Subject: Hand gun for sealant cartridges, 100,000 a year

Hello,

We supply window fitters and roofers and need a caulking gun under our own label. They work outdoors, often on ladders and in the rain, and complain of guns that go on dripping after the trigger is released.

It must take the standard rigid cartridge: 49 mm outside, 46 mm bore, 215.5 mm long, nozzle thread 14.7 mm, piston travel 180 mm. Cold sealant needs up to 0.6 MPa in the cartridge, and the gun must neither bend nor let go at that. The pull at the trigger's tip should then be no more than 180 N, friction left out. A cartridge should be empty after 30 full squeezes at most, and the flow must stop by itself when the trigger is let go. With the pressure off, a thumb push of 20 N must free the gun for a new cartridge. Many cartridges have an inner seal behind the nozzle, so the gun must carry something to pierce it. It should also hang from a ladder while a cartridge is in it, and last for 1,000 cartridges.

Our shelf slot is 400 mm long, 200 mm high and 60 mm wide. We sell the gun unboxed, with room for a 70 x 35 mm label that comes off by hand. Fitters carry it all day, so please aim for 400 g.

The factory cost should stay under 3.50 euros. The maker is a hand-tool works. Its metal-casting dies have no side slides, and its assembly bench doesn't fit or adjust parts.

Please send us your proposal.

Regards,
Purchasing, building supplies

The designer's answer:

The pressure sets the load. On a 46 mm bore, 0.6 MPa gives 0.6 x 1,662 = 1,000 N. That thrust goes through the cartridge into whatever holds its front, and has to come back to the grip as tension.

**Carrying the thrust back**

A half-round trough is the usual alternative to an open frame. In 1 mm steel, 256 mm long, it weighs about 164 g. Two flat rails, 11 x 2.28 mm, weigh about 107 g together, and the cartridge goes in from either side. With 400 g to aim for, I take the rails. Each carries 500 N, which is 43 MPa at its stud holes.

The rails run above and below the cartridge, 51 mm apart, into a drawn steel cup of 51 mm bore. The cup is 12 mm deep, so a cartridge needs 227.5 mm to get in. The bay offers 247.5 mm with the plunger drawn back, which leaves room to tilt the nozzle through the cup's 28 mm opening.

The grip could be welded up from pressings, but it needs two rod guides, a pivot hub, a trigger stop and several small catches. One die casting contains them all, and the cost aim decides for it. Aluminium A380 does it at well under half the weight of zinc. The dies have no side slides, so the rail studs and the spring peg lie on the parting plane, the walls have 2 degrees of draft, and the guides are drilled afterwards. Steel can't be welded to this casting, so each rail sits on two 5.7 mm studs that are lightly staked. Each stud sees 250 N, or 10 MPa in shear.

**Moving a smooth rod**

A toothed rod with a pawl would hold well, but it needs teeth cut along some 250 mm of every rod, and it can stop only at a tooth. A tilting plate grips plain bar anywhere, so cost again decides. I choose hexagon bar: the plate's edge bears on a flat instead of at one point, and the flats keep the rod's hook upright.

The bar is 7.94 mm across flats, in C45. Fully extended, taken as clamped at the front guide and with no side support from the piston, it buckles at about 2.0 kN. A 6.35 mm bar would save 60 g but buckle at 0.83 kN, below the thrust.

The trigger's pivot lies 28 mm below the rod. A pin 16.5 mm above the pivot pushes the drive plate's tail, and the trigger's tip is about 109 mm from the pivot. With 13 N from the return spring, the pull is 1,013 x 16.3 / 109 = 151 N at the start. It peaks at about 154 N some 9 degrees on, and then falls. A 22 mm arm would need about 206 N. An 11 mm arm would move the rod only about 5 mm net per squeeze, so a cartridge would take 36 squeezes.

At 16.5 mm and 42 degrees of swing the pin travels 11.6 mm. The plate uses 1.2 mm of that to cock, so the rod advances 10.4 mm.

The plate must also lock on an oily rod, where friction may be only 0.1. Its hole is 8.05 mm high, and counterbores leave a land only 1.6 mm long at the rod's corners. The plate then cocks 3.5 degrees, its edges bite 2.1 mm apart along the rod, and the friction needed is 2.1 / (2 x 11.5) = 0.09. With a land over the full 4.76 mm thickness it would need more than 0.2 and slip.

**Stopping the drip**

A second plate, behind the body, holds the rod while the trigger returns. If it held without play, the sealant would stay under pressure. I give its curled lips 1.5 mm of play between the back of the body and a cast hook. On release, rod and plate retreat by that much and free 2.5 cm³ behind the piston. Then the lips land on the hook, 11.5 mm above the rod's axis, and the plate locks by the same geometry as the drive plate.

A nitrile block sleeved over this plate drags on the rod's corners, with an 8.7 mm bore against 9.17 mm. It carries the plate along with the rod, and keeps an empty rod from sliding out. The release spring is soft, about 1 N/mm. It presses with 7 N at rest and 9.4 N when the thumb has pushed the plate onto its stop.

**Pieces and how they are made**

At 100,000 a year every piece can have its own tool. Cup, plunger disc and trigger are S355 pressings; the rails are cropped from S235 strip. Both plates are C45, stamped, hardened through and plated, with the hole finished after stamping so that its edges are sharp. The rod is bent from bar, then tapped while it stands still, since a hooked rod can't be spun. One cold-headed rivet serves as both pivot and drive pin. Its shoulder stops peening from closing the trigger's cheeks on the hub, so nobody has to adjust the joint.

A 2.5 mm wire pin on the grip swings out to pierce seals. A folded card, 77.5 x 40.5 mm, pinches the rod and carries the label. I buy the M4 x 10 screw for the disc and the M5 wave washer that gives the pin its friction.

**Order of assembly**

Rails go on the studs and are staked, the cup is welded on, and the frame is powder coated with the pivot bore plugged. The drive plate goes into its window, the trigger slides over the plate's tail, and both rivets are pressed in and peened. Next come the puncture pin with its washer and rivet, the drive spring, the release spring, and the release plate with its block. The disc is held in the bay while the rod is fed from behind through everything. The screw goes in through the cup's opening, and the card goes on last.

**Check against the brief**

- Cartridge: met, with 1 mm of room all round and 247.5 mm of both bay and rod travel.
- 0.6 MPa: missed on an oily rod. Rails, studs and rod carry it by the sums above. The rest of the load's path, above all the plates and the casting's hook, is to be tested. On bar at its low limit they need a friction of about 0.10, which leaves no margin on an oily rod. I expect the plates to dent the rod's flats by about 0.1 mm at full thrust. Flats dented all along give the plates more play to cock, so the friction they then need is still to be worked out. Before release, the trigger with its pivot and the floor of the drive plate's window must sit 3.5 mm lower and the cast hook 3.5 mm higher, so that they push longer plates 15 mm from the rod's axis and the friction needed falls to 0.10 x 11.5 / 15 = 0.08. The plates then bite about 30% harder, so the dents and the strength of plates and hook have to be worked out anew. So has the casting under the window: the lower floor would leave only 1.5 mm of the 5 mm neck that ties the lower rail's seat to the pivot. The model doesn't have these changes yet: it still shows the shorter plates, with the trigger, its pivot, the window's floor and the cast hook in their old places.
- Trigger pull: met, 154 N at worst without friction, or 173 N with the longer arm that the squeezes need. A whole hand bears nearer the pivot, and with friction I estimate 270 N, which is hard work in the cold.
- Squeezes: met at low pressure; at full pressure missed with the longer plates on thin bar, and to be tested. The net advance is 8.9 mm, or 21 squeezes. At full pressure I estimate 7.3 mm, or 25. With the longer plates the 1.6 mm lost there may grow to 1.6 x 1.3 x 1.3 = 2.7 mm, and cocking takes 0.2 mm more, which leaves 6.0 mm, or 30. On bar at its low limit the plate cocks about 5.8 degrees, which takes another 0.9 mm and leaves 5.1 mm, or 36. So the trigger's 16.5 mm arm must grow to about 18.5 mm before release, with its pivot another 2 mm lower, so that the pin still pushes 15 mm from the rod's axis. That gives 6.5 mm, or 28 squeezes, at a pull of 173 N, or about 300 N with friction. The model still has the shorter arm.
- Flow stops: 1.5 mm of retreat; to be tested with runny sealants.
- Thumb push: about 10 N from the spring; the block's drag is to be tested.
- Seal: met, but I estimate that only about 63 mm of the pin enters a nozzle. A longer nozzle must be unscrewed first.
- Hanging: met with a cartridge in, on rungs up to 32 mm, the hook's inner width. Even an empty cartridge keeps the rod 30 mm back, and the mouth at least 38 mm open. With the rod fully forward, the hook's mouth is only about 18 mm from the casting, and about 15 mm once the cast hook sits higher.
- 1,000 cartridges, up to about 30,000 squeezes: to be tested. Hard plates and a tempered rod are there for it.
- Rain: to be tested. The steel pieces I design are powder coated or zinc plated, apart from the blackened release spring, but the plates will bite through the rod's zinc. If it rusts there, its steel or finish must change.
- Shelf slot: met, 359 x 173 x 54 mm in 400 x 200 x 60 mm. Label: met, 70 x 35 mm on a card of 77.5 x 40.5 mm that pulls off by hand.
- 400 g: missed, at about 500 g. Rod and rails make up about 275 g. The rod has to stay; the rails are where I would thin first. But even at half their thickness they would save only about 53 g, and keep just an eighth of their stiffness against bending, so I ask the buyer whether 500 g will do.
- Cost: not costed, so 3.50 euros isn't shown; pieces, coating and bench time have to be priced before release. Plain bar, a single casting and the shared rivet serve it.
- No fitting at the bench: met; each gun only gets a trial of advance, hold and release.

design.py (build123d, millimetres) builds the pieces and their assembly, and ends with product, the parts list, where each made piece names the folder of its shop programs. Its other words: bodies: what moves as one, the first standing still; joins: how the copies of a body hold; joints: a tree, each at 0 in the pose drawn; after: joints that move first; holds_by: the pair that keeps a setting, or hand, or load; loose: taken away before the rest moves; flexible: thin and springy; stops: copies that meet at the end of a range; followers: pushed along until they touch; springs: their two ends; order: each copy with the way it comes from, and how far; show: about six seconds of the product at work; stands: false if it is held, hung or bolted down; set: formed after fitting; yearly: how many are made in a year; spec: the ratings, loads, sizes and flows of such a product; turn: leaves its place by turning.

FILE: design.py
"""Skeleton-frame dripless caulking gun."""
from math import cos, radians, sin, tan

from build123d import *


# Outlines are corners (x, y, radius). Places on the gun count from the rod's axis at the body's front face.
AXIS_Z = 128
THROUGH = 60  # reach of the solids that only trim
CUP_T = DISC_T = 1.52  # 16 gauge
TRIGGER_T, RAIL_T, CATCH_T = 1.9, 2.28, 2.66  # 14, 13 and 12 gauge

# Frame, for the standard cartridge: 49 outside, 46 bore, 215.5 long, nozzle thread 14.7
BORE, BAY = 51, 256
SEAT = BORE / 2
CUP_DEPTH, CUP_R, POCKET_R = 12, 1.5, 3.3  # the floor is flat under the cartridge's wall
NOZZLE_D = 28
RAIL_W, RAIL_END = 11, 22.5
RAIL_L = RAIL_END + BAY - CUP_R
POCKET = [(21, 12, 0), (SEAT + RAIL_T, RAIL_W / 2 + 1.8, POCKET_R)]
STUD_X, STUD_HEAD = (6, 16.5), (6.5, 2)
STUD_D, STUD_HOLE = 5.7, 5.9  # cast nearly as wide as their heads: the alloy bears only a light stake

# Rod and plunger
ROD_AF = 5 / 16 * IN
HOOK_X, HOOK_R, HOOK_ANGLE, HOOK_TAIL = 77.5, 20, 172, 9
TIP_D, TIP_ANGLE = 7.2, 60  # a lead-in for the plates and the drag block
SCREW_D, SCREW_L, SCREW_HEAD, SCREW_SOCKET = 4, 10, (7, 4), (3, 2)  # ISO 4762 M4 x 10
TAP_L, CORE_D, CORE_L = 10, 3.3, 13  # the end is tapped, as a hooked rod cannot be spun
DISC_D, DISC_HOLE, DISH = 40, SCREW_D + 0.3, 7
DISC_BENDS, DISC_R = [(16, 0), (9, DISH)], 5
SHOULDER_X = -BAY + DISH + DISC_T
ROD_L, TRAVEL = HOOK_X - SHOULDER_X, -SHOULDER_X
LOADED = 210  # how far the rod is drawn back behind a full cartridge

# Trigger: its own y runs up the lever from the pivot, and its channel opens toward its own x
PIVOT, RAKE, SQUEEZE = (37.5, -28), 20, 42
ARM, ARM_LEAN = 16.5, 9  # from the pivot to the rivet that drives: 6.6 to 1 at the trigger's tip
TRIGGER_HOLES = [(0, 0), (ARM * sin(radians(ARM_LEAN - RAKE)), ARM * cos(radians(ARM_LEAN - RAKE)))]
TRIGGER_W, SPINE_R, CHEEKS_W = 18.5, 8.5, 16
CHEEKS_GAP = CHEEKS_W - 2 * TRIGGER_T
JOGGLE, JOGGLE_R = (-14, -10), 4
CHANNEL_BACK, CHANNEL_LOW, CHANNEL_HIGH = 14, -110, 26
SPINE = [(-27, CHANNEL_HIGH, 0), (-19.5, -37, 70), (-25.5, -64, 60), (-27, -87, 80), (-35, CHANNEL_LOW, 0)]
TRIGGER_FRONT = [(TRIGGER_W / 2, CHANNEL_LOW, 0), (TRIGGER_W / 2, JOGGLE[0], JOGGLE_R),
                 (CHEEKS_W / 2, JOGGLE[1], JOGGLE_R), (CHEEKS_W / 2, CHANNEL_HIGH, 0)]
TRIGGER_SIDE = [(-36, -105, 0), (-28, -103, 10), (-16, -92.5, 18), (-11, -55, 200), (-6.5, -31.5, 45), (11, -3, 18), (6, 15.5, 20),
                (-5.5, 24, 5), (-10, 13, 15), (-8.5, -9, 6), (-17.5, -9, 1.5), (-27.5, -21, 0), (-36, -21, 0)]

# Rivets; heads are (diameter, height), and a shank's steps are (diameter, depth)
RIVET_HEAD, BROAD_HEAD, HEAD_LAND = (7.5, 2), (10.5, 1.5), 0.5
HOLE_D, SHANK_D = 5.5, 5.35  # the pivot's bore is reamed and stays bare
KNURL_HOLE, KNURL_D = 5.6, 5.7  # a knurl under the head is pressed into the near cheek
TAIL_HOLE, TAIL_D, PEENED = 4, 3.8, (5.5, 1.2)  # peening swells the tail to fill its hole
RIVET_STEPS = [(KNURL_D, TRIGGER_T), (SHANK_D, CHEEKS_W - TRIGGER_T), (TAIL_HOLE, CHEEKS_W)]

# Both plates cock until the two flats of their oval holes bite the rod
BITE, COCKED = 8.05, 3.5
PLATE_HOLE = [(3.4, -BITE / 2, 1.8), (4.85, -1.7, 5), (4.85, 1.7, 5), (3.4, BITE / 2, 1.8)]
LAND = 1.6  # at the rod's corners: so short that the plates lock at a friction of 0.09, but about 0.10 on bar at its low limit: no margin on an oily rod (0.1)
RELIEF_D, RELIEF_SLOPE = 10, tan(radians(31))  # the land is left by a drill's 118 degree point
RELIEF_APEX = ROD_AF / 2 / cos(radians(30)) * RELIEF_SLOPE

# Drive plate: its tail runs between the trigger's cheeks, and so keeps the rod's hook upright
DRIVE_T = 4.76  # 3/16 inch
DRIVE_TAIL_W, DRIVE_TAIL_L = CHEEKS_GAP - 1, 17.5
DRIVE_SIDE = [(DRIVE_TAIL_W / 2, -DRIVE_TAIL_L, 2.5), (DRIVE_TAIL_W / 2, -6, 3), (11, -3.5, 3), (10, 6, 4), (5, 10.5, 2.5)]
DRIVE_X = PIVOT[0] + ARM * sin(radians(ARM_LEAN)) - SHANK_D / 2
STROKE = ARM * (sin(radians(ARM_LEAN)) + sin(radians(SQUEEZE - ARM_LEAN)))  # of the plate's tail

# Body
WEB_T, HEAD_T = 3.5, 6  # the web in the grip, and round the window where it carries the thrust
RIB_T, RIB_W, RIM_W, RIM_T, LUG_W, DRAFT = 7, 2, RAIL_W, 2.8, 10.5, 2
RIM_R, EDGE_R, GRIP_END_R = 2, 0.8, 4.5
FRONT_GUIDE, REAR_GUIDE = (0, 6.5, 18, 18), (48.5, 54.5, 28, 19)  # from, to, high, wide
TROUGH = (43.5, 50, 17, 17)  # closes the rod's slot on the far side, and shares the rear guide's load
HUB_PLAY = 0.8  # between the trigger's cheeks, with room for the powder coat on both pieces
GUIDE_D, PIVOT_PAD, HUB_D, HUB_W, DRILL_STOCK = 9.6, 15, 11, CHEEKS_GAP - HUB_PLAY, 0.5
BACK_X = REAR_GUIDE[1]
BROW_X, LUG_TOP, LINTEL, SILL, ROD_SLOT, NOSE_R = 32, 20.5, 14, -20.5, 5, 0.5
GRIP_BACK = [(64, -43, 8), (57, -58, 8), (64, -101, 150), (64.5, -118, 25), (62, -AXIS_Z, 0)]
GRIP_FRONT = [(37, -33, 0), (50.5, -89, 150), (53.5, -115, 25), (61.5, -125, 0)]
RIM = [(0, SEAT, 0), (0, SEAT - RIM_T, 0), (BROW_X, SEAT - RIM_T, 25), (REAR_GUIDE[0], 17, 2), (REAR_GUIDE[0], -12, 12),
       *[(x - RIM_T, y, r) for x, y, r in GRIP_BACK], *GRIP_BACK[::-1], (BACK_X, SILL, 8), (BACK_X, 18.5, 3), (BROW_X + 0.5, SEAT, 28)]
WEB = [(0, 1 - SEAT, 0), (30, 1 - SEAT, 0), *GRIP_FRONT, *[(x - RIM_T / 2, y, r) for x, y, r in GRIP_BACK[-2::-1]],
       (BACK_X - RIM_T / 2, SILL, 0), (BACK_X - RIM_T, 17.5, 0), (BROW_X, SEAT - 1, 0), (0, SEAT - 1, 0)]
HEAD = [WEB[0], (RAIL_END, 1 - SEAT, 0), (BACK_X - RIM_T, SILL - 1, 0), *WEB[-3:]]
RAMP_X = RAIL_END + 0.3
RAMP = [(RAMP_X, SEAT + RAIL_T, 0), (RAMP_X, SEAT - RIM_R, 0), (BROW_X, SEAT - RIM_R, 0), (46, 19, 0), (46.5, LUG_TOP, 0)]
WINDOW = [(FRONT_GUIDE[1], LINTEL, 2), (FRONT_GUIDE[1], -12, 6), (18, SILL, 18), (DRIVE_X + SHANK_D, SILL, 5),
          (DRIVE_X + SHANK_D, -ROD_SLOT, 1), (REAR_GUIDE[0], -ROD_SLOT, 2), (REAR_GUIDE[0], ROD_SLOT, 2),
          (DRIVE_X, ROD_SLOT, NOSE_R), (DRIVE_X + 0.8, LINTEL, 2)]
# The drive plate rests on a nose of the window just above the rod, and cocks about it before the rod advances
ADVANCE = STROKE - (ROD_SLOT + NOSE_R - PIVOT[1] - ARM * cos(radians(SQUEEZE - ARM_LEAN))) * tan(radians(COCKED))
RIBS = [((41, -22), (54, -22)), ((42, -29.5), (59, -35))]
# A horn inside the trigger meets its spine, and stops it short of the palm; its corners count like the closed trigger's
HORN = [(-19.5, -12, 1), (-19, -18, 1), (0, -12, 8), (5.5, -2, 0), (-6.5, 2, 0)]
HORN_NECK = -14  # beyond it the horn is as wide as the rim, and bears on the spine's stiff flanks

# Puncture pin
PIN_AT, PIN_LEAN, PIN_SWING = (47, -43.5), 4.5, (-5, 23)
PIN_D, PIN_L, PIN_POINT, NECK_ANGLE, NECK_R, EYE_ANGLE = 2.5, 68, 0.7, 25, 8, 240
EYE_R = (HOLE_D + PIN_D) / 2
NECK_Y = -EYE_R / sin(radians(NECK_ANGLE)) - NECK_R * tan(radians(NECK_ANGLE / 2))
WASHER_D, WASHER_BORE, WASHER_T, WASHER_GAP = 10, 5.3, 0.5, 0.7  # DIN 137 M5 wave washer, 1 high when free
PIN_GRIP = WASHER_GAP + PIN_D + WEB_T
BROAD_STEPS = [(WASHER_BORE - 0.2, WASHER_GAP + PIN_D), (TAIL_HOLE, PIN_GRIP)]
PIP_D, PIP_H = 2.6, 2  # the eye's end meets it when the pin stands midway between grip and trigger
PIP_ANGLE = 180 + NECK_ANGLE - EYE_ANGLE + PIN_LEAN - PIN_SWING[1]
BODY_HOLES = [(PIVOT, HOLE_D), (PIN_AT, TAIL_HOLE)]

# Release plate: at rest it stands cocked on the rod; its forked top straddles the lug's tie and bears on the hook
CATCH_W, CATCH_TAB, KNEE, LIP_W, PRESSED = 19, 24, 9, 14, 5.5
LIP_R, LIP_ANGLE = 4.3, 90 - COCKED  # the lips end level; C45 needs a wide curl
CATCH_SIDE = [(CATCH_W / 2, -CATCH_TAB, 2.5), (CATCH_W / 2, 6.5, 2), (LIP_W / 2, 7.5, 1.5)]
RETREAT = 1.5  # the lips' play in the lug lets the rod back off, which makes the gun dripless
CURL = Vector(-CATCH_T / 2 - LIP_R, KNEE).rotate(Axis.Z, COCKED)  # its centre, from the plate's hole
CATCH_X, CATCH_Z = BACK_X + RETREAT - CURL.X, (CATCH_T - LAND) / 2 * sin(radians(COCKED))
LUG_TIP, LUG_ROOF, LUG_END, LUG_SLOPE = 8.5, 17, 67, 24
FULCRUM_X, FULCRUM, _ = CURL + (CATCH_X, CATCH_Z) + Vector(LIP_R + CATCH_T, 0).rotate(Axis.Z, LUG_SLOPE)
UNHOOK = 8  # how far the plate drops until its lips pass under the hook
LUG_FACE = [(FULCRUM_X + (FULCRUM - y) * tan(radians(LUG_SLOPE)), y, r) for y, r in ((LUG_ROOF, 3), (LUG_TIP, 1))]
LUG = [RAMP[-1], (51, LUG_ROOF, 0), *LUG_FACE, (LUG_END, LUG_TIP + 0.5, 2.5), (LUG_END, LUG_TOP, 5.5)]
TIE_T, TIE_LOW, TIE_R = 5, 9.5, 0.5  # the web that ties the hook back to the body
TIE = [(BACK_X - 1, ROD_SLOT, 0), (BACK_X + 1, TIE_LOW, 3), (LUG_END - 3, TIE_LOW, 0), (LUG_END - 3, LUG_ROOF + 1, 0),
       (BACK_X - 1, LUG_ROOF + 1, 0)]
NOTCH = [(TIE_T / 2 + TIE_R, TIE_LOW - 0.6, 1.3), (TIE_T / 2 + TIE_R, LUG_TOP, 0)]
PEG_Z, PEG_D = -16, 4  # guides the release spring and stops the pressed plate
PEG_END = CATCH_X - CATCH_T / 2 - FULCRUM * tan(radians(COCKED)) + (FULCRUM - PEG_Z + PEG_D / 2) * tan(radians(COCKED - PRESSED))
BLOCK, BLOCK_R = (7, 22, 12.5), 1
BLOCK_HOLE, BLOCK_SLOT = 8.7, (CATCH_T - 0.4, CATCH_W - 0.6)  # drags on the rod's corners and is stretched over the plate

# Springs
DRIVE_SPRING = {"wire": 1.2, "outer": 12.5, "active_coils": 6, "free_length": 31.5}
DRIVE_SPRING["fitted_length"] = DRIVE_X - DRIVE_T - FRONT_GUIDE[1]
RELEASE_SPRING = {"wire": 0.5, "outer": 5.5, "active_coils": 5, "free_length": 14}  # long and soft, so it follows a worn plate
RELEASE_SPRING["fitted_length"] = CATCH_X - CATCH_T / 2 - BACK_X - (PEG_Z + RELEASE_SPRING["outer"] / 2) * tan(radians(COCKED))

# Sales card: it lies on a flat of the rod, and its forked flap sticks on the rod
CARD_X, CARD_L, CARD_EDGES, CARD_T, CARD_TILT, CARD_OFF = -235, 77.5, (-23, 17.5), 0.5, 30, 80
FLAP_L, FLAP_ANGLE, FLAP_R = 18, 70, 2
FORK_W, FORK_L = 9.1, 2.8  # from there the slot runs on along two flats of the rod
FORK_END = -(FLAP_L - FORK_L) * sin(radians(FLAP_ANGLE)) * tan(radians(CARD_TILT))
PRONGS = [[(0, CARD_EDGES[1], 0), (-FLAP_L, 12, 8), (-FLAP_L, FORK_END + FORK_W / 2, 1), (-FORK_L, FORK_W / 2, 0), (0, FORK_W / 2, 0)],
          [(0, -FORK_W / 2, 0), (-FORK_L, -FORK_W / 2, 0), (-FLAP_L, FORK_END - FORK_W / 2, 2), (0, CARD_EDGES[0], 0)]]


def outline(corners):
    """A face through corners (x, y, radius)."""
    with BuildSketch() as sketch:
        Polygon(*[corner[:2] for corner in corners], align=None)
        for x, y, radius in corners:
            if radius:
                fillet(sketch.vertices().sort_by_distance((x, y, 0))[0], radius)
    return sketch.sketch


def both_sides(corners):
    return corners + [(-x, y, radius) for x, y, radius in corners[::-1]]


def top_edge(part, x, y):
    """The edge of the top face that is nearest to (x, y); a fillet runs on from it along the tangent edges."""
    return part.edges().group_by(Axis.Z)[-1].sort_by_distance((x, y, 0))[0]


def drafted(sketch, width, angle=DRAFT):
    """The half of a cast wall that stands on the parting plane."""
    with BuildPart() as wall:
        extrude(sketch, width / 2)
        draft(wall.faces().filter_by(Plane.XY, reverse=True), Plane.XY, angle)
    return wall.part


def dome(d, height):
    """A rivet head that stands on z = 0."""
    with BuildPart() as head:
        with BuildSketch(Plane.XZ):
            with BuildLine():
                Polyline((0, height), (0, 0), (d / 2, 0), (d / 2, HEAD_LAND))
                TangentArc((0, height), (d / 2, HEAD_LAND), tangent=(1, 0))
            make_face()
        revolve(axis=Axis.Z)
    return head.part


def boss(front, rear, height, width):
    """The half of a cast boss round the rod that stands on the parting plane."""
    with BuildPart() as half:
        with BuildSketch(Pos((front + rear) / 2, 0)):
            Rectangle(rear - front, THROUGH)
        extrude(amount=width, taper=DRAFT)
        with BuildSketch(Plane.YZ):
            if height > width:
                Ellipse(height / 2, width / 2)
            else:
                Circle(width / 2)
        extrude(amount=THROUGH, both=True, mode=Mode.INTERSECT)
    return half.part


def make_body(stud=(STUD_HOLE, RAIL_T), head=STUD_HEAD, drilled=True):
    """Its parting plane is z = 0."""
    with BuildPart() as rod_room:
        add(drafted(outline(WINDOW), 3 * ROD_SLOT))
        Cylinder(ROD_SLOT + 0.3, 2 * THROUGH, rotation=(0, 90, 0), mode=Mode.INTERSECT)
    with BuildPart() as trough:
        add(boss(*TROUGH))
        add(rod_room, mode=Mode.SUBTRACT)
        mirror(about=Plane.XY, mode=Mode.REPLACE)
    with BuildPart() as lower_seat:
        with BuildSketch(Pos(0, RIM_T - SEAT)):
            Rectangle(RAIL_END, THROUGH, align=(Align.MIN, Align.MAX))
        extrude(amount=RIM_W, taper=DRAFT)
        with BuildSketch(Plane.YZ):
            add(outline([(-SEAT, 0, 0), (0, 0, 0), (0, RIM_W / 2, 0), (RIM_W / 2 * tan(radians(DRAFT)) - SEAT, RIM_W / 2, RIM_R)]))
        extrude(amount=THROUGH, both=True, mode=Mode.INTERSECT)
    # A ramp behind the upper rail, and the lug that hooks over the release plate, with its tie
    with BuildPart() as lugs:
        for corners in (RAMP, LUG):
            add(drafted(outline(corners), LUG_W))
            fillet(top_edge(lugs, (corners[0][0] + corners[-1][0]) / 2, corners[0][1]), EDGE_R)
        add(drafted(outline(TIE), TIE_T))
        fillet(lugs.edges().sort_by_distance((BACK_X + 1, LUG_ROOF, TIE_T / 2))[0], TIE_R)
    # The pivot's pad and hub, tied to the lower seat by a neck and to the rim by two ribs
    with BuildPart() as pad:
        with BuildSketch(mode=Mode.PRIVATE) as ribs:
            with Locations(PIVOT):
                Circle(PIVOT_PAD / 2)
            with Locations((RAIL_END - RIB_W, -SEAT)):
                Rectangle(PIVOT[0] - RAIL_END, SEAT + SILL + RIB_W, align=Align.MIN)
            for start, end in RIBS:
                SlotCenterPoint((Vector(start) + Vector(end)) / 2, end, RIB_W)
        add(drafted(ribs.sketch, RIB_T))
        fillet(pad.edges().group_by(Axis.Z)[-1], EDGE_R)
        with BuildSketch(Pos(PIVOT)):
            Circle(HUB_D / 2)
        extrude(amount=HUB_W / 2, taper=DRAFT)
    with BuildPart() as horn:
        add(drafted(outline(HORN), RIM_W))
        split(bisect_by=Plane.YZ.rotated((0, -DRAFT, 0)).offset(HORN_NECK), keep=Keep.BOTTOM)
        add(drafted(outline(HORN), HEAD_T))
        add(trigger_form(TRIGGER_T), mode=Mode.INTERSECT)
    with BuildPart() as body:
        # Rim along the top and down the back of the grip
        add(drafted(outline(RIM), RIM_W))
        fillet(body.edges().group_by(Axis.Z)[-1].sort_by(Axis.Y)[0], GRIP_END_R)
        fillet(top_edge(body, RAIL_END, SEAT), RIM_R)
        # Web, thicker round the window, blended into the rims
        add(lower_seat)
        for corners, thickness in ((WEB, WEB_T), (HEAD, HEAD_T)):
            add(drafted(outline(corners), thickness))
            fillet([body.edges().sort_by_distance((RAIL_END / 2, side * (SEAT - RIM_T), thickness / 2))[0] for side in (1, -1)], EDGE_R)
        add([pad, Pos(PIVOT) * Rot(0, 0, SQUEEZE - RAKE) * horn.part])
        # Drive window and cored holes
        add(drafted(outline(WINDOW), RIM_W, -DRAFT), mode=Mode.SUBTRACT)
        for place, d in BODY_HOLES:
            with BuildSketch(Pos(place)):
                Circle(d / 2 - DRILL_STOCK)
            extrude(amount=HUB_W, taper=-2 * DRAFT, mode=Mode.SUBTRACT)
        add([boss(*FRONT_GUIDE), boss(*REAR_GUIDE), lugs])
        mirror(about=Plane.XY)
        add(trough)
        # Pip for the puncture pin, peg for the release spring, and studs for the rails
        with BuildSketch(Pos(PIN_AT) * Rot(0, 0, PIP_ANGLE) * Pos(EYE_R, -PIP_D / 2, WEB_T / 2)):
            Circle(PIP_D / 2)
        extrude(amount=PIP_H, taper=DRAFT)
        with BuildSketch(Plane.YZ.offset(PEG_END)):
            with Locations((PEG_Z, 0)):
                Circle(PEG_D / 2)
        extrude(amount=BACK_X - PEG_END - 1)
        seats = [Plane((x, side * SEAT, 0), z_dir=(0, side, 0)) for x in STUD_X for side in (1, -1)]
        with BuildSketch(*[seat.offset(-1) for seat in seats]):
            Circle(stud[0] / 2)
        extrude(amount=stud[1] + 1)
        with Locations(*[seat.offset(stud[1]) for seat in seats]):
            add(dome(*head))
        if drilled:
            with Locations(Plane.YZ):
                Hole(GUIDE_D / 2)
            for place, d in BODY_HOLES:
                with Locations(place):
                    Hole(d / 2)
    return body.part


def make_rail():
    with BuildPart() as rail:
        with BuildSketch(Pos(RAIL_END, 0)):
            Rectangle(RAIL_L, RAIL_W, align=(Align.MAX, Align.CENTER))
        extrude(amount=RAIL_T)
        with Locations(*[(x, 0) for x in STUD_X]):
            Hole(STUD_HOLE / 2)
    return rail.part


def cup_form(grow, depth=CUP_DEPTH):
    """The solid inside the cup's inner skin (grow 0) or outer skin (grow CUP_T); two pockets in the wall take the rails."""
    with BuildPart() as form:
        with BuildSketch(Plane.XY.offset(-grow)) as plan:
            Circle(SEAT)
            add(outline(both_sides([(x, -y, r) for x, y, r in POCKET] + POCKET[::-1])))
            fillet(plan.vertices().filter_by(lambda v: abs(Vector(v).length - SEAT) < 0.01), POCKET_R)
            offset(amount=grow)
        extrude(amount=depth + grow)
        fillet(form.edges().group_by(Axis.Z)[0], CUP_R + grow)
    return form.part


def make_cup():
    """The cartridge seats on z = 0."""
    with BuildPart() as cup:
        add(cup_form(CUP_T))
        add(cup_form(0), mode=Mode.SUBTRACT)
        Hole(NOZZLE_D / 2)
    return cup.part


def make_rod():
    """The origin is the end that the disc bears on."""
    with BuildPart() as rod:
        with BuildLine(Plane.XZ):
            shaft = Line((0, 0), (ROD_L, 0))
            hook = JernArc(shaft @ 1, shaft % 1, HOOK_R, HOOK_ANGLE)
            Line(hook @ 1, hook @ 1 + hook % 1 * HOOK_TAIL)
        with BuildSketch(Plane.YZ):
            RegularPolygon(ROD_AF / 2, 6, major_radius=False)
        sweep()
        with BuildSketch():
            Polygon((0, TIP_D / 2), (TIP_D / 2 / tan(radians(TIP_ANGLE)), TIP_D), (0, TIP_D), align=None)
        revolve(axis=Axis.X, mode=Mode.SUBTRACT)
        with Locations(Plane.ZY):
            Hole(CORE_D / 2, CORE_L)
            Hole(SCREW_D / 2, TAP_L)
    return rod.part


def make_plunger_disc(d=DISC_D, pierced=True):
    """Its rim, which pushes the cartridge's piston, lies on z = 0."""
    with BuildPart() as disc:
        with BuildSketch(Plane.XZ):
            with BuildLine():
                FilletPolyline((d / 2, 0), *DISC_BENDS, (0, DISH), radius=DISC_R)
                offset(amount=DISC_T, side=Side.RIGHT)
            make_face()
        revolve(axis=Axis.Z)
        if pierced:
            Hole(DISC_HOLE / 2)
    return disc.part


def make_screw():
    with BuildPart() as screw:
        Cylinder(SCREW_HEAD[0] / 2, SCREW_HEAD[1], align=(Align.CENTER, Align.CENTER, Align.MIN))
        Cylinder(SCREW_D / 2, SCREW_L, align=(Align.CENTER, Align.CENTER, Align.MAX))
        with BuildSketch(Plane.XY.offset(SCREW_HEAD[1])):
            RegularPolygon(SCREW_SOCKET[0] / 2, 6, major_radius=False)
        extrude(amount=-SCREW_SOCKET[1], mode=Mode.SUBTRACT)
    return screw.part

def trigger_form(inset):
    """The solid inside the trigger's outer skin (inset 0) or inner skin (inset TRIGGER_T), before the rim is trimmed."""
    with BuildPart() as form:
        with BuildSketch():
            add(outline([*SPINE, (CHANNEL_BACK, CHANNEL_LOW, 0), (CHANNEL_BACK, CHANNEL_HIGH, 0)]))
            offset(amount=-inset)
        extrude(amount=TRIGGER_W / 2 - inset, both=True)
        fillet([form.edges().sort_by_distance((-THROUGH, CHANNEL_LOW / 2, side * TRIGGER_W))[0] for side in (1, -1)], SPINE_R - inset)
        # The cheeks step in to the body's hub
        with BuildSketch(Plane.ZY):
            add(outline(both_sides(TRIGGER_FRONT)))
            offset(amount=-inset)
        extrude(amount=THROUGH, both=True, mode=Mode.INTERSECT)
    return form.part

def make_trigger():
    with BuildPart() as trigger:
        add(trigger_form(0))
        with BuildSketch():
            add(outline(TRIGGER_SIDE))
        extrude(amount=THROUGH, both=True, mode=Mode.INTERSECT)
        add(trigger_form(TRIGGER_T), mode=Mode.SUBTRACT)
        # The rivets' knurls sit in the near cheek; their shoulders bear on the far one
        for d, side in ((KNURL_HOLE, 1), (TAIL_HOLE, -1)):
            with BuildSketch():
                with Locations(*TRIGGER_HOLES):
                    Circle(d / 2)
            extrude(amount=side * THROUGH, mode=Mode.SUBTRACT)
    return trigger.part


def rivet(head, steps, peened=True):
    """The head bears on z = 0; the shank points to -z."""
    with BuildPart() as part:
        add(dome(*head))
        for d, depth in steps:
            Cylinder(d / 2, depth, align=(Align.CENTER, Align.CENTER, Align.MAX))
        if peened:
            with Locations(part.faces().sort_by(Axis.Z)[0]):
                add(dome(*PEENED))
    return part.part


def make_trigger_rivet():
    return rivet(RIVET_HEAD, RIVET_STEPS)


def make_pin_rivet():
    return rivet(BROAD_HEAD, BROAD_STEPS)


def make_wave_washer():
    # Drawn flat
    with BuildPart() as washer:
        Cylinder(WASHER_D / 2, WASHER_T, align=(Align.CENTER, Align.CENTER, Align.MIN))
        Hole(WASHER_BORE / 2)
    return washer.part


def make_puncture_pin():
    """The origin is the middle of its eye."""
    with BuildPart() as pin:
        with BuildLine():
            shaft = Line((0, NECK_Y - PIN_L), (0, NECK_Y))
            kink = JernArc(shaft @ 1, shaft % 1, NECK_R, NECK_ANGLE)
            eye = CenterArc((0, 0), EYE_R, 180 + NECK_ANGLE, -EYE_ANGLE)
            Line(kink @ 1, eye @ 0)
        with BuildSketch(Plane(shaft @ 0, z_dir=shaft % 0)):
            Circle(PIN_D / 2)
        sweep()
        chamfer(pin.faces().filter_by(GeomType.PLANE).edges(), PIN_POINT)
    return pin.part


def relief():
    """The room of a counterbore that ends a plate's land at z = 0."""
    with BuildPart() as room:
        with BuildSketch(Plane.XZ):
            rim = RELIEF_D / 2
            Polygon((0, -RELIEF_APEX), (rim, rim * RELIEF_SLOPE - RELIEF_APEX), (rim, DRIVE_T), (0, DRIVE_T), align=None)
        revolve(axis=Axis.Z)
    return room.part


def make_drive_plate():
    with BuildPart() as plate:
        with BuildSketch():
            add(outline(both_sides(DRIVE_SIDE)))
            add(outline(both_sides(PLATE_HOLE)), mode=Mode.SUBTRACT)
        extrude(amount=DRIVE_T / 2)
        add(Pos(0, 0, LAND / 2) * relief(), mode=Mode.SUBTRACT)
        mirror(about=Plane.XY)
    return plate.part


def make_release_plate():
    """The rod passes along x; the two lips at its top curl forward."""
    with BuildPart() as plate:
        with BuildSketch(Plane.XZ):
            with BuildLine():
                leg = Line((0, -CATCH_TAB), (0, KNEE))
                JernArc(leg @ 1, leg % 1, LIP_R + CATCH_T / 2, LIP_ANGLE)
            trace(line_width=CATCH_T)
        extrude(amount=CATCH_W / 2, both=True)
        with BuildSketch(Plane.YZ):
            add(outline(both_sides([*CATCH_SIDE, (LIP_W / 2, LUG_TOP, 0)])))
            add([outline(both_sides(PLATE_HOLE)), outline(both_sides(NOTCH))], mode=Mode.SUBTRACT)
        extrude(amount=THROUGH, both=True, mode=Mode.INTERSECT)
        add(Plane.YZ.offset(LAND - CATCH_T / 2) * relief(), mode=Mode.SUBTRACT)
    return plate.part


def make_drag_block():
    with BuildPart() as block:
        Box(*BLOCK)
        fillet(block.edges(), BLOCK_R)
        Box(*BLOCK_SLOT, THROUGH, mode=Mode.SUBTRACT)
        with Locations(Plane.YZ):
            Hole(BLOCK_HOLE / 2)
    return block.part


def coil_spring(sizes):
    # Drawn as a tube of the fitted length
    with BuildPart() as spring:
        with BuildSketch():
            Circle(sizes["outer"] / 2)
            Circle(sizes["outer"] / 2 - sizes["wire"], mode=Mode.SUBTRACT)
        extrude(amount=sizes["fitted_length"])
    return spring.part


def make_drive_spring():
    return coil_spring(DRIVE_SPRING)


def make_release_spring():
    return coil_spring(RELEASE_SPRING)


def make_card():
    """Its back lies on z = 0, and the fold begins at x = 0."""
    low, high = CARD_EDGES
    fold = Axis((0, 0, -FLAP_R), (0, -1, 0))
    with BuildPart() as card:
        with Locations((0, low)):
            Box(CARD_L, high - low, CARD_T, align=Align.MIN)
        revolve(card.faces().sort_by(Axis.X)[0], fold, FLAP_ANGLE)
        Box(THROUGH, FORK_W, THROUGH, align=(Align.MAX, Align.CENTER, Align.CENTER), mode=Mode.SUBTRACT)
        for prong in PRONGS:
            extrude(outline(prong).rotate(fold, FLAP_ANGLE), CARD_T)
    return card.part


def at(x, height=0, y=0):
    """A place on the gun, in the product's frame."""
    return (x, y, AXIS_Z + height)


if __name__ == "__main__":
    side_on, along = Rot(90, 0, 0), Rot(0, 90, 0)
    lever = Pos(at(*PIVOT)) * side_on * Rot(0, 0, -RAKE)
    catch = Pos(at(CATCH_X, CATCH_Z)) * Rot(0, -COCKED, 0)
    rail, trigger_rivet = make_rail(), make_trigger_rivet()
    assembly = Compound(children=[
        Pos(at(0)) * side_on * make_body(),  # Body-1
        *[Pos(at(0)) * Rot(turn, 0, 0) * Pos(0, 0, SEAT) * rail for turn in (0, 180)],  # Rail
        Pos(at(-BAY)) * along * make_cup(),  # Cup-1
        Pos(at(SHOULDER_X)) * make_rod(),  # Rod-1
        Pos(at(-BAY)) * along * make_plunger_disc(),  # Plunger disc-1
        Pos(at(-BAY + DISH)) * Rot(0, -90, 0) * make_screw(),  # Screw-1
        lever * make_trigger(),  # Trigger-1
        *[lever * Pos(*hole, CHEEKS_W / 2) * trigger_rivet for hole in TRIGGER_HOLES],  # Trigger rivet
        Pos(at(DRIVE_X - DRIVE_T / 2)) * Plane.YZ.location * make_drive_plate(),  # Drive plate-1
        Pos(at(FRONT_GUIDE[1])) * along * make_drive_spring(),  # Drive spring-1
        catch * make_release_plate(),  # Release plate-1
        catch * make_drag_block(),  # Drag block-1
        Pos(at(BACK_X, PEG_Z)) * along * make_release_spring(),  # Release spring-1
        Pos(at(*PIN_AT, -(WEB_T + PIN_D) / 2)) * side_on * Rot(0, 0, PIN_LEAN) * make_puncture_pin(),  # Puncture pin-1
        Pos(at(*PIN_AT, -WEB_T / 2 - PIN_D)) * side_on * make_wave_washer(),  # Wave washer-1
        Pos(at(*PIN_AT, WEB_T / 2 - PIN_GRIP)) * side_on * make_pin_rivet(),  # Pin rivet-1
        Pos(at(CARD_X)) * Rot(90 + CARD_TILT, 0, 0) * Pos(0, 0, ROD_AF / 2) * make_card(),  # Card-1
    ])

product = {
    "name": "Skeleton caulking gun",
    "yearly": 100000,
    "pieces": {
        "Body": {"folder": "body", "material": "aluminium A380", "finish": "black paint", "set": True},
        "Rail": {"folder": "rail", "material": "mild steel S235", "finish": "black paint"},
        # Cup, disc and trigger are of the cold-forming grade S355MC
        "Cup": {"folder": "cup", "material": "structural steel S355", "finish": "black paint"},
        "Rod": {"folder": "rod", "material": "steel C45", "finish": "zinc steel"},
        "Plunger disc": {"folder": "plunger_disc", "material": "structural steel S355", "finish": "zinc steel"},
        "Screw": {"bought": "ISO4762 M4x10"},  # with a locking patch
        "Trigger": {"folder": "trigger", "material": "structural steel S355", "finish": "black paint"},
        "Trigger rivet": {"folder": "trigger_rivet", "material": "cold-heading steel C10C", "finish": "zinc steel", "set": True},
        "Drive plate": {"folder": "drive_plate", "material": "steel C45", "finish": "zinc steel"},
        "Drive spring": {"folder": "drive_spring", "material": "spring steel", "finish": "zinc steel"},
        "Release plate": {"folder": "release_plate", "material": "steel C45", "finish": "zinc steel"},
        "Drag block": {"folder": "drag_block", "material": "rubber NBR", "finish": "black rubber"},
        "Release spring": {"folder": "release_spring", "material": "spring steel", "finish": "blackened steel"},
        "Puncture pin": {"folder": "puncture_pin", "material": "steel C45", "finish": "zinc steel"},
        "Wave washer": {"bought": "DIN137 M5"},
        "Pin rivet": {"folder": "pin_rivet", "material": "cold-heading steel C10C", "finish": "zinc steel", "set": True},
        "Card": {"folder": "card", "material": "card", "finish": "white card", "flexible": True},
    },
    "stands": False,
    "bodies": {
        "frame": ["Body-1"],
        "trigger": ["Trigger-1", "Trigger rivet-1", "Trigger rivet-2"],
        "drive plate": ["Drive plate-1"],
        "plunger": ["Rod-1", "Plunger disc-1", "Screw-1"],
        "release plate": ["Release plate-1", "Drag block-1"],
        "pin": ["Puncture pin-1"],
        "card": ["Card-1"],
    },
    "joins": [
        *[["Body-1", f"Rail-{n}", "stake"] for n in (1, 2)],
        *[["Cup-1", f"Rail-{n}", "weld"] for n in (1, 2)],  # MAG fillets along both edges of each rail, sunk in its pocket
        *[[f"Trigger rivet-{n}", "Trigger-1", "stake"] for n in (1, 2)],
        ["Pin rivet-1", "Body-1", "stake"],
        ["Drag block-1", "Release plate-1", "press"],
    ],
    "joints": [
        # The rod needs room to advance
        {"name": "squeeze", "type": "hinge", "on": "frame", "moves": "trigger", "at": at(*PIVOT), "axis": [0, -1, 0],
         "range": [0, SQUEEZE], "after": {"rod": LOADED}},
        # The plate cocks before it bites, so the rod gets ADVANCE, 10.4 of these 11.6 mm; here it stays square
        {"name": "feed", "type": "slide", "on": "frame", "moves": "drive plate", "at": at(DRIVE_X), "axis": [-1, 0, 0], "range": [0, STROKE]},
        # The rod runs in the body's guides, and only drawing it back needs the release; here it rides on the plate that drives it
        {"name": "rod", "type": "slide", "on": "drive plate", "moves": "plunger", "at": at(DRIVE_X), "axis": [1, 0, 0],
         "range": [0, TRAVEL], "after": {"release.turn": COCKED}, "holds_by": ["Release plate-1", "Rod-1"]},
        {"name": "release", "type": "turn-slide", "on": "frame", "moves": "release plate", "at": at(FULCRUM_X, FULCRUM),
         "axis": [-1, 0, 0], "about": [0, 1, 0], "range": {"slide": [0, RETREAT], "turn": [0, PRESSED]}},
        {"name": "pin", "type": "hinge", "on": "frame", "moves": "pin", "at": at(*PIN_AT), "axis": [0, 1, 0],
         "range": PIN_SWING, "holds_by": ["Wave washer-1", "Puncture pin-1"]},
        # The card only sticks on the rod, and is pulled off before use
        {"name": "card", "type": "slide", "on": "frame", "moves": "card", "at": at(CARD_X), "axis": [0, -1, 0],
         "range": [0, CARD_OFF], "loose": True},
    ],
    "followers": [{"joint": "feed", "between": ["Drive plate-1", "Trigger rivet-2"], "toward": -1}],
    "stops": [
        {"joint": "squeeze", "at": 0, "between": ["Trigger rivet-2", "Body-1"]},
        {"joint": "squeeze", "at": SQUEEZE, "between": ["Trigger-1", "Body-1"]},
        {"joint": "feed", "at": 0, "between": ["Drive plate-1", "Body-1"]},
        {"joint": "rod", "at": 0, "between": ["Plunger disc-1", "Cup-1"]},
        {"joint": "rod", "at": TRAVEL, "between": ["Plunger disc-1", "Body-1"]},
        *[{"joint": "release.slide", "at": end, "between": ["Release plate-1", "Body-1"]} for end in (0, RETREAT)],
        {"joint": "release.turn", "at": 0, "between": ["Release plate-1", "Rod-1"]},
        {"joint": "release.turn", "at": PRESSED, "between": ["Release plate-1", "Body-1"]},
        *[{"joint": "pin", "at": end, "between": ["Puncture pin-1", "Body-1"]} for end in PIN_SWING],
    ],
    "springs": [
        {"copy": "Drive spring-1", "from": ["frame", at(FRONT_GUIDE[1])], "to": ["drive plate", at(DRIVE_X - DRIVE_T)]},
        {"copy": "Release spring-1", "from": ["frame", at(BACK_X, PEG_Z)],
         "to": ["release plate", at(BACK_X + RELEASE_SPRING["fitted_length"], PEG_Z)]},
    ],
    "order": [
        {"put": ["Body-1"]},
        {"put": ["Rail-1"], "from": [0, 0, 1], "travel": 20},
        {"put": ["Rail-2"], "from": [0, 0, -1], "travel": 120},
        {"put": ["Cup-1"], "from": [-1, 0, 0], "travel": 30},  # the frame is coated after this step
        {"put": ["Drive plate-1"], "from": [0, -1, 0], "travel": 30},
        {"put": ["Trigger-1"], "from": [-sin(radians(RAKE)), 0, -cos(radians(RAKE))], "travel": 60},
        {"put": ["Trigger rivet-1", "Trigger rivet-2"], "from": [0, -1, 0], "travel": 30},
        {"put": ["Puncture pin-1"], "from": [0, -1, 0], "travel": 30},
        {"put": ["Wave washer-1"], "from": [0, -1, 0], "travel": 30},
        {"put": ["Pin rivet-1"], "from": [0, -1, 0], "travel": 30},
        {"put": ["Drive spring-1"], "from": [0, -1, 0], "travel": 30},
        {"put": ["Release spring-1"], "from": [1, 0, 0], "travel": 30},
        {"group": "catch", "steps": [
            {"put": ["Release plate-1"]},
            {"put": ["Drag block-1"], "from": [sin(radians(COCKED)), 0, -cos(radians(COCKED))], "travel": 35}]},
        {"put": ["@catch"], "path": [[UNHOOK * tan(radians(COCKED)), 0, -UNHOOK], [30, 0, 0]]},  # against its spring, then up into the lug
        {"put": ["Plunger disc-1"], "path": [[25, 0, 0], [0, -60, 0]]},
        {"put": ["Rod-1"], "from": [1, 0, 0], "travel": 340},
        {"put": ["Screw-1"], "from": [-1, 0, 0], "travel": 20},
        {"put": ["Card-1"], "from": [0, -1, 0], "travel": CARD_OFF},
    ],
    "show": [
        {"move": {"card": CARD_OFF}, "seconds": 0.5},
        {"move": {"release.turn": COCKED, "pin": PIN_SWING[1]}, "seconds": 0.5},
        {"move": {"rod": LOADED}, "seconds": 1},
        {"move": {"release.turn": 0, "pin": PIN_SWING[0]}, "seconds": 0.5},
        # Each squeeze carries the rod forward; then the drive plate slips back along it, while rod and release plate back off
        *[step for n in (1, 2, 3, 4) for step in (
            {"move": {"squeeze": SQUEEZE, "release.slide": RETREAT}, "seconds": 0.6},
            {"move": {"squeeze": 0, "release.slide": 0, "rod": LOADED - n * (ADVANCE - RETREAT)}, "seconds": 0.4})],
    ],
    "spec": {
        "size": [359, 54, 173],
        "grams": 400,
        "work": [{"drive": "squeeze", "by": "hand", "out": "feed", "travel": 11, "newtons": 1000}],
        "loads": [{"on": "Cup-1", "newtons": 1000, "way": [-1, 0, 0]}, {"on": "Plunger disc-1", "newtons": 1000, "way": [1, 0, 0]},
                  {"joint": "squeeze", "newtons": 180}],
    },
}
